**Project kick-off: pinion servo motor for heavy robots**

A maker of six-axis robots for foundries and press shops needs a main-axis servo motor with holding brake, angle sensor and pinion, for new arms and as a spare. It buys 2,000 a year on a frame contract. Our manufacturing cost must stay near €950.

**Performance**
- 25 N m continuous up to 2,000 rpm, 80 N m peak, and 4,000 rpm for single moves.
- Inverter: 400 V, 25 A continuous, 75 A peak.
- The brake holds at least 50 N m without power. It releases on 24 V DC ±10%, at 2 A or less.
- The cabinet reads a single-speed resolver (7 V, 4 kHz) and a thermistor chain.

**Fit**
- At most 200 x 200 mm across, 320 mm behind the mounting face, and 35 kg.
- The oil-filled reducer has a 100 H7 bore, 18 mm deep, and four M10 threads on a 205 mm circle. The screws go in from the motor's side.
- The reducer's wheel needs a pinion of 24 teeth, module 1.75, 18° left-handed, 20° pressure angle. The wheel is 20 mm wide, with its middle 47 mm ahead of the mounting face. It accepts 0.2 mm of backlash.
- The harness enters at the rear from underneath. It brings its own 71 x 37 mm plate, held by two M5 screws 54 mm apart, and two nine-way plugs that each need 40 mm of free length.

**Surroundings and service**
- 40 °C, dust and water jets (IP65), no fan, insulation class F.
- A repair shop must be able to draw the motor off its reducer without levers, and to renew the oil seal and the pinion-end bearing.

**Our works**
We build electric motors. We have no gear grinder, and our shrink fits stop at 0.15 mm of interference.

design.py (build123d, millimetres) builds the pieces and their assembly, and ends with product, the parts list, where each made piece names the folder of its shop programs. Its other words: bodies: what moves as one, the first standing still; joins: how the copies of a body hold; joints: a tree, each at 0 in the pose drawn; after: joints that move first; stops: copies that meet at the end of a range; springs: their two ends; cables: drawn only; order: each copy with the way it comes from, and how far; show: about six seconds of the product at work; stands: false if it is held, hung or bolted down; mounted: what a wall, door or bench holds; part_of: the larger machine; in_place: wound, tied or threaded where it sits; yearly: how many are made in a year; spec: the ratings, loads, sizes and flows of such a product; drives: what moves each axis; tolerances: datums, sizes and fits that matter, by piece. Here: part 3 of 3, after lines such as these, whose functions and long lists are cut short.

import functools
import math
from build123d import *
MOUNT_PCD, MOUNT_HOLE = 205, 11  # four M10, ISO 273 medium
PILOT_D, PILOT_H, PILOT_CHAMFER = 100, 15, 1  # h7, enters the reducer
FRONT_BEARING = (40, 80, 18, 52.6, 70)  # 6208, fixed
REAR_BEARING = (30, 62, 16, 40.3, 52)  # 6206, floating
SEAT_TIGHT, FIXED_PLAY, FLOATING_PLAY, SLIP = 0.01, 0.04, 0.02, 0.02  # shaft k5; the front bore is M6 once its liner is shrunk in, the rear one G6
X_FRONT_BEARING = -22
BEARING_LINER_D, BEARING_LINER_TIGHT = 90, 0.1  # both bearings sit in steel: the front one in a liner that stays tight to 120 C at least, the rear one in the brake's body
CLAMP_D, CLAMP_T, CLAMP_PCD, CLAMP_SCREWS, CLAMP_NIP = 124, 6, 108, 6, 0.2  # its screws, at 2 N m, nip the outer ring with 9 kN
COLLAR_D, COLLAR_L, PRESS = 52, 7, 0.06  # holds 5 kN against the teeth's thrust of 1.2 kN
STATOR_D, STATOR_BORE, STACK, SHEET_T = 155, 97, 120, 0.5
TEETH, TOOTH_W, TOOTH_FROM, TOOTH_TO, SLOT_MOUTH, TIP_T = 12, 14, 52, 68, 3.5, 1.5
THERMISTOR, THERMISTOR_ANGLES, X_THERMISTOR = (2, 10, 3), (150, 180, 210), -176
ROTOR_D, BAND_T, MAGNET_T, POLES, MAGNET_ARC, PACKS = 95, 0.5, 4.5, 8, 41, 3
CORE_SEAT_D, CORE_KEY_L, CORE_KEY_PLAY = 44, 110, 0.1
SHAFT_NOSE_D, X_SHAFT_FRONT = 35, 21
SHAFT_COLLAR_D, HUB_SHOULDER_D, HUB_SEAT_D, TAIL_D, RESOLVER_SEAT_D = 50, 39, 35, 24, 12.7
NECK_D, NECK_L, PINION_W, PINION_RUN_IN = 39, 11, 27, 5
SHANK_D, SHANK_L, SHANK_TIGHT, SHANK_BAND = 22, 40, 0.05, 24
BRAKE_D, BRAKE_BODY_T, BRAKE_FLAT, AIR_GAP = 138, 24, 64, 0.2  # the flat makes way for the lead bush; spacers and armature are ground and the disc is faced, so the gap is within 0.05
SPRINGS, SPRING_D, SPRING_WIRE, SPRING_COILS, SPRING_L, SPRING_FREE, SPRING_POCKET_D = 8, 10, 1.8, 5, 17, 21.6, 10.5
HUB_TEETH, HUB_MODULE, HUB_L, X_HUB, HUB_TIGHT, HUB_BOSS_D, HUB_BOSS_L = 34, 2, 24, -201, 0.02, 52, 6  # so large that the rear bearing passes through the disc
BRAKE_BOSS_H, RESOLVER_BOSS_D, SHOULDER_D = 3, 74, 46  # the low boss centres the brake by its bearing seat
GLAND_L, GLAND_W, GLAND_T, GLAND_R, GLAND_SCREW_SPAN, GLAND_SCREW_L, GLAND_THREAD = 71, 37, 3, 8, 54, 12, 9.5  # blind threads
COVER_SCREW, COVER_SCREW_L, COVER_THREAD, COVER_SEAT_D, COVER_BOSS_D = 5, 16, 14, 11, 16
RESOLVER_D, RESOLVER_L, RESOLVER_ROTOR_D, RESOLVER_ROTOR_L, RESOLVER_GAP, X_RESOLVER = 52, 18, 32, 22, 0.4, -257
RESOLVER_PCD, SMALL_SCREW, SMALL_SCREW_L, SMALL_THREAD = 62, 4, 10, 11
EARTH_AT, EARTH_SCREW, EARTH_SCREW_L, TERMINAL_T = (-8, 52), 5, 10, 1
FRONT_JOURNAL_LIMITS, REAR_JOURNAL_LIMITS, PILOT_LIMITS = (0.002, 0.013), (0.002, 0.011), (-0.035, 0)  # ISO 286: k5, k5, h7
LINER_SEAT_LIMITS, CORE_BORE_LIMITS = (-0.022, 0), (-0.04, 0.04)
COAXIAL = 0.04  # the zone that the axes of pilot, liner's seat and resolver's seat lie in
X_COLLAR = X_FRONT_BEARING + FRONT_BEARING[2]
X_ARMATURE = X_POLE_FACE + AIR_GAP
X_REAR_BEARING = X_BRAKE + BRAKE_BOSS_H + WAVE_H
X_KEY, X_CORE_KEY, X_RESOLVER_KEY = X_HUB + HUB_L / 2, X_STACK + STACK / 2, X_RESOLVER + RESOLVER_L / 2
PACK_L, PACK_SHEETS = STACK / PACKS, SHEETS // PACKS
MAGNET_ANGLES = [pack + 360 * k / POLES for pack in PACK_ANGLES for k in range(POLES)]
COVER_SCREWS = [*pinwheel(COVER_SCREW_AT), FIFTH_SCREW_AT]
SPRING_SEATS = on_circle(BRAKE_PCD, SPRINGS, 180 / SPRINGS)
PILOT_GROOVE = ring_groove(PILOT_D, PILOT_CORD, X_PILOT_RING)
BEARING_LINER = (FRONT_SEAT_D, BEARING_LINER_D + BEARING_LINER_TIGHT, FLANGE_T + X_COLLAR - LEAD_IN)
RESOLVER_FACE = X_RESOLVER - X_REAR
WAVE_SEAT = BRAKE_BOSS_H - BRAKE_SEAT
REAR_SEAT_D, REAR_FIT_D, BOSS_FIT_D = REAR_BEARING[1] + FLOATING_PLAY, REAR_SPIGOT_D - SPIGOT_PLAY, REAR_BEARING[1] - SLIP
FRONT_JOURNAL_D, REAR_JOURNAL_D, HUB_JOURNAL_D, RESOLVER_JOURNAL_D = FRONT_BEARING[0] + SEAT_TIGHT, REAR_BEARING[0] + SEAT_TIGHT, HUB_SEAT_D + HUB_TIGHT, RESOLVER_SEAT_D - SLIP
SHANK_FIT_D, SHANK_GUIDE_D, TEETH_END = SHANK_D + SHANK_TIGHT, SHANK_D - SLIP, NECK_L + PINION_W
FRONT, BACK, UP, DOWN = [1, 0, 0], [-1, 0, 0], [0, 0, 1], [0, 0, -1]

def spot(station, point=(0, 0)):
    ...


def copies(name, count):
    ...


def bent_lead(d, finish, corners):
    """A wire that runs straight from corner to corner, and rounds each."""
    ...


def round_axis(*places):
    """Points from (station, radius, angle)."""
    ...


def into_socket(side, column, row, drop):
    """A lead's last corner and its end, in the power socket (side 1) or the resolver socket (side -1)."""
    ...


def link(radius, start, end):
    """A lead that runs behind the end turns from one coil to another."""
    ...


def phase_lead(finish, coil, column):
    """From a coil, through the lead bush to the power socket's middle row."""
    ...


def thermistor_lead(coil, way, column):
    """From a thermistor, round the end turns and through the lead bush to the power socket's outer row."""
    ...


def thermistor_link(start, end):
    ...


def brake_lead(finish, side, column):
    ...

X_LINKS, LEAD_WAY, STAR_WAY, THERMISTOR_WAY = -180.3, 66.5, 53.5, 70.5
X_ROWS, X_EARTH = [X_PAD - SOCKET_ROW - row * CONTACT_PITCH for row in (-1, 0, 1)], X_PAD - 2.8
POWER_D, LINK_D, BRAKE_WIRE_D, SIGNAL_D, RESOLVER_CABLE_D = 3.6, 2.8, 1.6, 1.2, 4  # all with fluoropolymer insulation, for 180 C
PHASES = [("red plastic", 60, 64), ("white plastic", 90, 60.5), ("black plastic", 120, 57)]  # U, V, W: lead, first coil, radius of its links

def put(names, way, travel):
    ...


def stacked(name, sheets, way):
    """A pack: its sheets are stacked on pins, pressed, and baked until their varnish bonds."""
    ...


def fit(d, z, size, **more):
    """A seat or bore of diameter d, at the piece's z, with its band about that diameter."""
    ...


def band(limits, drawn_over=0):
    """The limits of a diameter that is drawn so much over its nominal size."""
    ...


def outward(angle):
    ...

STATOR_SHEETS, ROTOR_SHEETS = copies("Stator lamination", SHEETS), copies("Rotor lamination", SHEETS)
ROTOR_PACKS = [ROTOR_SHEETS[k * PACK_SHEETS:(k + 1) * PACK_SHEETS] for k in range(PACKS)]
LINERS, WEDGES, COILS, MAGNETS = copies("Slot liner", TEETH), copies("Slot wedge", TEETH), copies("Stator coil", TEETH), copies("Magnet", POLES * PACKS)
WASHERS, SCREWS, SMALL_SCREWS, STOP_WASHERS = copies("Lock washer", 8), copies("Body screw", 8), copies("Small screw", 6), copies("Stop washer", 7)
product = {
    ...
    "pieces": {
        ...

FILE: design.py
        "Socket screw": {"bought": f"ISO7380 M{SMALL_SCREW}x{SMALL_SCREW_L}"},
        "Earth screw": {"bought": f"ISO4762 M{EARTH_SCREW}x{EARTH_SCREW_L}"},
        "Cover screw": {"bought": f"ISO7380 M{COVER_SCREW}x{COVER_SCREW_L}"},
        "Gland screw": {"bought": f"ISO7380 M{COVER_SCREW}x{GLAND_SCREW_L}"},
    },
    "bodies": {
        "frame": ["Front flange-1"],
        "rotor": ["Shaft-1", "Core key-1", *ROTOR_SHEETS, *copies("Balancing plate", 2), *MAGNETS, "Rotor band-1", "Pinion-1", "Pinion screw-1", "Front bearing inner-1", "Bearing collar-1",
                  "Rear bearing inner-1", "Hub key-1", "Brake hub-1", "Hub O-ring-1", "Circlip-1", "Brake disc-1", "Resolver key-1", "Resolver rotor-1", "Nut washer-1",
                  "Resolver nut-1"],  # the disc also floats 0.1 along the hub's teeth when the brake opens
        "armature": ["Brake armature-1"],
    },
    "joins": [
        *[[a, b, "glue"] for pack in (STATOR_SHEETS, *ROTOR_PACKS) for a, b in zip(pack, pack[1:])],  # the strip comes with a bonding varnish
        *[[sheet, "Stator housing-1", "press"] for sheet in STATOR_SHEETS],  # the hot housing is shrunk on the pack and also bonded to all of it with epoxy
        *[[sheet, "Shaft-1", "press"] for sheet in ROTOR_SHEETS],
        *[[liner, other, "glue"] for others in (COILS, WEDGES) for liner, other in zip(LINERS, others)],  # the impregnating resin bonds coils, liners, wedges, caps and stack into one
        *[[coil, "Winding cap-1", "tie"] for coil in COILS],  # each is wound round its tooth and both caps
        *[[f"Thermistor-{k + 1}", COILS[angle * TEETH // 360], "glue"] for k, angle in enumerate(THERMISTOR_ANGLES)],
        *[[magnet, ROTOR_PACKS[k // POLES][PACK_SHEETS // 2], "glue"] for k, magnet in enumerate(MAGNETS)],  # each is glued to all the laminations under it
        *[["Rotor band-1", magnet, "glue"] for magnet in MAGNETS],
        ["Balancing plate-1", MAGNETS[0], "glue"], ["Balancing plate-2", MAGNETS[-1], "glue"],  # the band's resin bonds them to every row's end
        *[[piece, "Shaft-1", "press"] for piece in ("Balancing plate-1", "Balancing plate-2", "Pinion-1", "Bearing collar-1", "Front bearing inner-1", "Rear bearing inner-1", "Brake hub-1")],
        ["Circlip-1", "Shaft-1", "snap"], ["Shaft seal-1", "Front flange-1", "press"], ["Bearing liner-1", "Front flange-1", "press"],
        *[[dowel, housing, "press"] for dowel, housing in zip(copies("Dowel", 4), 2 * ["Stator housing-1"] + 2 * ["Rear housing-1"])],
        ["Brake coil-1", "Brake body-1", "glue"], ["Lead sleeve-1", "Brake body-1", "glue"],
        ["Port blank-1", "Rear housing-1", "glue"], ["Lead bush-1", "Rear housing-1", "glue"],
        # Every screw but the earth screw also has thread-locking compound
    ],
    "joints": [
        {"name": "rotor", "type": "hinge", "on": "frame", "moves": "rotor", "at": spot(X_FRONT_BEARING), "axis": FRONT, "after": {"brake": AIR_GAP}},
        {"name": "brake", "type": "slide", "on": "frame", "moves": "armature", "at": spot(X_ARMATURE), "axis": BACK, "range": [0, AIR_GAP]},  # its coil pulls it, its springs return it
    ],
    "stops": [{"joint": "brake", "at": 0, "between": ["Brake armature-1", "Brake disc-1"]}, {"joint": "brake", "at": AIR_GAP, "between": ["Brake armature-1", "Brake body-1"]}],
    "springs": [{"copy": f"Brake spring-{k + 1}", "from": ["frame", spot(X_ARMATURE - SPRING_L, p)], "to": ["armature", spot(X_ARMATURE, p)]} for k, p in enumerate(SPRING_SEATS)],
    "drives": [
        # Hot, it gives 1.32 N m/A, and 1.26 at the peak; 350 V at 4000 rpm. It holds its rated torque for good up to 2000 rpm, where it loses 350 W,
        # its housing reaches 105 C and its winding 135 C; 4000 rpm is its top speed, for single moves. All twelve coils and all magnets drive it
        {"joint": "rotor", "by": ["Stator coil-1", "Magnet-2"], "rated": 25, "peak": 80, "speed": 24000, "brake": True},
    ],
    # Supplies, all from the robot's cabinet through its harness:
    #   inverter, 3 x 400 V from a 650 V DC link, 19 A rated, 64 A peak -> power socket -> three 4 mm2 leads -> 2.5 mm2 links -> four coils in parallel a phase -> four star points
    #   brake output, 24 V DC 1.5 A -> power socket -> red and blue leads -> brake coil
    #   thermistor input, 2.5 V 2 mA -> power socket -> two white leads -> three thermistors in series, one a phase
    #   measuring board, 7 V 4 kHz 50 mA -> resolver socket -> three shielded pairs (excitation, sine, cosine) -> resolver stator
    #   protective earth -> power socket -> 4 mm2 lead -> ring terminal on the rear housing
    # The cabinet holds the fuses and the current limit; its stop button cuts inverter and brake output, and the springs close the brake.
    # The leads end in crimp contacts, which latch into the sockets once they have passed the lead bush.
    "cables": [
        *[phase_lead(finish, first, 1 - k) for k, (finish, first, _) in enumerate(PHASES)],
        *[link(radius, first - 90 * k, first - 90 * (k + 1)) for _, first, radius in PHASES for k in range(3)],
        *[link(STAR_WAY, first + 90 * k, second + 90 * k) for (_, first, _), (_, second, _) in zip(PHASES, PHASES[1:]) for k in range(4)],
        thermistor_lead(THERMISTOR_ANGLES[0], -1, 0), thermistor_lead(THERMISTOR_ANGLES[2], 1, -1),
        *[thermistor_link(a, b) for a, b in zip(THERMISTOR_ANGLES, THERMISTOR_ANGLES[1:])],
        brake_lead("red plastic", 1, 0), brake_lead("blue plastic", -1, -1),
        bent_lead(RESOLVER_CABLE_D, "grey plastic", [*round_axis((X_RESOLVER, 23.5, 120), (X_RESOLVER - 15, 23.5, 120), (X_RESOLVER - 12, 62, 115)), *into_socket(-1, 0, 1, 26)]),
        bent_lead(POWER_D, "green plastic", [*[spot(X_EARTH, (EARTH_AT[0] + along, EARTH_AT[1])) for along in (12, 24)], *into_socket(1, 1, 0, 22)]),
    ],
    "order": [
        stacked("stator pack", STATOR_SHEETS, FRONT),
        {"group": "stator", "steps": [
            {"put": ["@stator pack"]}, put("Winding cap-1", FRONT, 10), put("Winding cap-2", BACK, 10), put(LINERS, FRONT, STACK + 20),
            {"put": COILS, "in_place": "wound"}, put(WEDGES, FRONT, STACK + 30), put(copies("Thermistor", 3), BACK, 10)]},
        *[stacked(f"rotor pack {k + 1}", pack, BACK) for k, pack in enumerate(ROTOR_PACKS)],
        {"group": "front end", "steps": [  # built away from the magnets; liner and bearing go into the warm flange
            {"put": ["Front flange-1"]}, put("Bearing liner-1", BACK, 30), put(["Front bearing inner-1", "Front bearing outer-1"], BACK, 30),
            put("Bearing clamp-1", BACK, 15), put(copies("Clamp screw", CLAMP_SCREWS), BACK, 20), put("Front O-ring-1", BACK, 15)]},
        {"group": "rotor", "steps": [
            {"put": ["Shaft-1"]}, put("Balancing plate-1", BACK, 240), put("Core key-1", outward(0), 15), *[put(f"@rotor pack {k + 1}", BACK, 235 - k * PACK_L) for k in range(PACKS)],
            *[put(magnet, outward(angle), 10) for magnet, angle in zip(MAGNETS, MAGNET_ANGLES)],
            put("Balancing plate-2", BACK, 115), {"put": ["Rotor band-1"], "in_place": "wound"},
            put("Hub key-1", outward(0), 15), put("Brake hub-1", BACK, 100), put("Hub O-ring-1", BACK, 90), put("Circlip-1", BACK, 75),
            put(["Rear bearing inner-1", "Rear bearing outer-1"], BACK, 70), put("Resolver key-1", outward(0), 10),
            # A sleeve through the flange's throat presses the inner ring on, and the shaft stands on its own shoulder: no ball takes a press's force
            put("@front end", FRONT, 55), put("Bearing collar-1", FRONT, 30), put("Shaft seal-1", FRONT, 25), put("Pinion-1", FRONT, 50), put("Pinion screw-1", FRONT, 100)]},
        {"group": "brake", "steps": [  # a mandrel in the body's bore centres the disc, and the springs keep it there
            {"put": ["Brake body-1"]}, put("Brake coil-1", FRONT, 25), put("Lead sleeve-1", BACK, 20), put(copies("Brake spring", SPRINGS), FRONT, 25), put("Brake armature-1", FRONT, 20),
            put(copies("Brake spacer", 4), FRONT, 20), put("Brake disc-1", FRONT, 20), put("Brake end plate-1", FRONT, 20), put(copies("Spacer screw", 4), FRONT, 30)]},
        {"group": "rear end", "steps": [
            {"put": ["Rear housing-1"]}, put(copies("Dowel", 4)[2:], BACK, 15), put("@brake", FRONT, 25), put(copies("Brake screw", 4), BACK, 60),
            put("Lead bush-1", BACK, 90), put("Rear O-ring-1", FRONT, 40)]},
        {"put": ["Stator housing-1"]}, put("@stator", BACK, 200),  # both hot, with the epoxy, which then cures for an hour
        put("Dowel-1", FRONT, 15), put("Dowel-2", BACK, 15),
        put("@rear end", BACK, 50), put(WASHERS[4:], BACK, 55), put(SCREWS[4:], BACK, 80),  # the leads are drawn through the lead bush while the bore is still empty
        # The motor stands on its rear end. The rear bearing slips into its seat 18 mm from home, and pilots the hub, which is turned until its teeth drop in; nothing is pressed
        put("Wave washer-1", FRONT, 210), put("@rotor", FRONT, 260), put(WASHERS[:4], FRONT, 15), put(SCREWS[:4], FRONT, 45),
        put(["Resolver stator-1", "Resolver rotor-1"], BACK, 45), put("Nut washer-1", BACK, 20), put("Resolver nut-1", BACK, 20),
        # Keys and dowels bring the resolver within 3 degrees of its zero. With the brake open, direct current from U to V locks the rotor;
        # the resolver's stator, free by 14 degrees each way, is turned until it reads zero, and its cleats are tightened
        put(copies("Resolver cleat", 3), BACK, 20), put(SMALL_SCREWS[:3], BACK, 30),
        put("Resolver shield-1", BACK, 25), put(SMALL_SCREWS[3:], BACK, 30),
        put(["Power socket-1", "Resolver socket-1"], BACK, 45), put(copies("Socket screw", 4), BACK, 50),
        put("Earth terminal-1", BACK, 45), put("Earth washer-1", BACK, 45), put("Earth screw-1", BACK, 50),
        {"group": "gland", "steps": [{"put": ["Gland plate-1"]}, put("Grommet-1", DOWN, 10)]},
        put("Gland gasket-1", DOWN, 15), put(STOP_WASHERS[:2], DOWN, 15), put("@gland", DOWN, 15), put(copies("Gland screw", 2), DOWN, 20), put("Port blank-1", UP, 15),
        put("Cover gasket-1", BACK, 10), put(STOP_WASHERS[2:], BACK, 10), put("Rear cover-1", BACK, 15), put(copies("Cover screw", len(COVER_SCREWS)), BACK, 25),
        put("Pilot O-ring-1", FRONT, 60),
    ],
    "show": [
        {"move": {"brake": AIR_GAP}, "seconds": 0.4}, {"move": {"rotor": 720}, "seconds": 2.6}, {"move": {"rotor": 0}, "seconds": 2.6}, {"move": {"brake": 0}, "seconds": 0.4},
    ],
    "tolerances": {
        "Front flange": {"features": [
            fit(BEARING_LINER_D, X_COLLAR - FRONT_BEARING[2] / 2, band(LINER_SEAT_LIMITS), position=COAXIAL),
            fit(PILOT_D - SLIP, PILOT_GROOVE[1] / 2, band(PILOT_LIMITS, -SLIP), position=COAXIAL)]},
        "Bearing liner": {"features": [fit(BEARING_LINER[1], BEARING_LINER[2] / 2, "js5")]},
        "Shaft": {"features": [
            fit(SHANK_D, X_SHAFT_FRONT - SHANK_BAND / 2, "JS6"), fit(CORE_SEAT_D, X_CORE_KEY, "js6"), fit(HUB_JOURNAL_D, X_KEY, "js6"), fit(RESOLVER_JOURNAL_D, X_RESOLVER_KEY, "js6"),
            fit(FRONT_JOURNAL_D, X_FRONT_BEARING + FRONT_BEARING[2] / 2, band(FRONT_JOURNAL_LIMITS, SEAT_TIGHT)),
            fit(REAR_JOURNAL_D, X_REAR_BEARING + REAR_BEARING[2] / 2, band(REAR_JOURNAL_LIMITS, SEAT_TIGHT))]},
        "Pinion": {"features": [fit(SHANK_FIT_D, -SHANK_BAND / 2, "js5")]},
        "Rotor lamination": {"features": [fit(CORE_SEAT_D - PRESS, SHEET_T / 2, band(CORE_BORE_LIMITS))]},
        "Brake hub": {"features": [fit(HUB_SEAT_D, HUB_L / 2, "JS6")]},
        "Brake body": {"features": [fit(REAR_SEAT_D, BRAKE_BODY_T / 2, "JS6")]},
        "Rear housing": {"features": [
            fit(BOSS_FIT_D, WAVE_SEAT - BRAKE_BOSS_H / 2, "js6"), fit(RESOLVER_D + FLOATING_PLAY, RESOLVER_FACE + RESOLVER_L / 2, "JS6", position=COAXIAL)]},
    },
    "stands": False,
    "mounted": ["Front flange-1"],
    "part_of": "six-axis industrial robot",
    "spec": {
        "grams": 29000,
        "volts": 400,
        "mates": [["Front flange-1", f"PCD {MOUNT_PCD}"]],
        "loads": [{"joint": "rotor", "newton_metres": 80},  # and what the teeth take at that torque, across and along the shaft
                  *[{"on": "Pinion-1", "newtons": newtons, "way": way, "at": spot(X_SHAFT_FRONT + NECK_L + PINION_W / 2)} for newtons, way in ((3900, DOWN), (1200, BACK))]],
    },
}
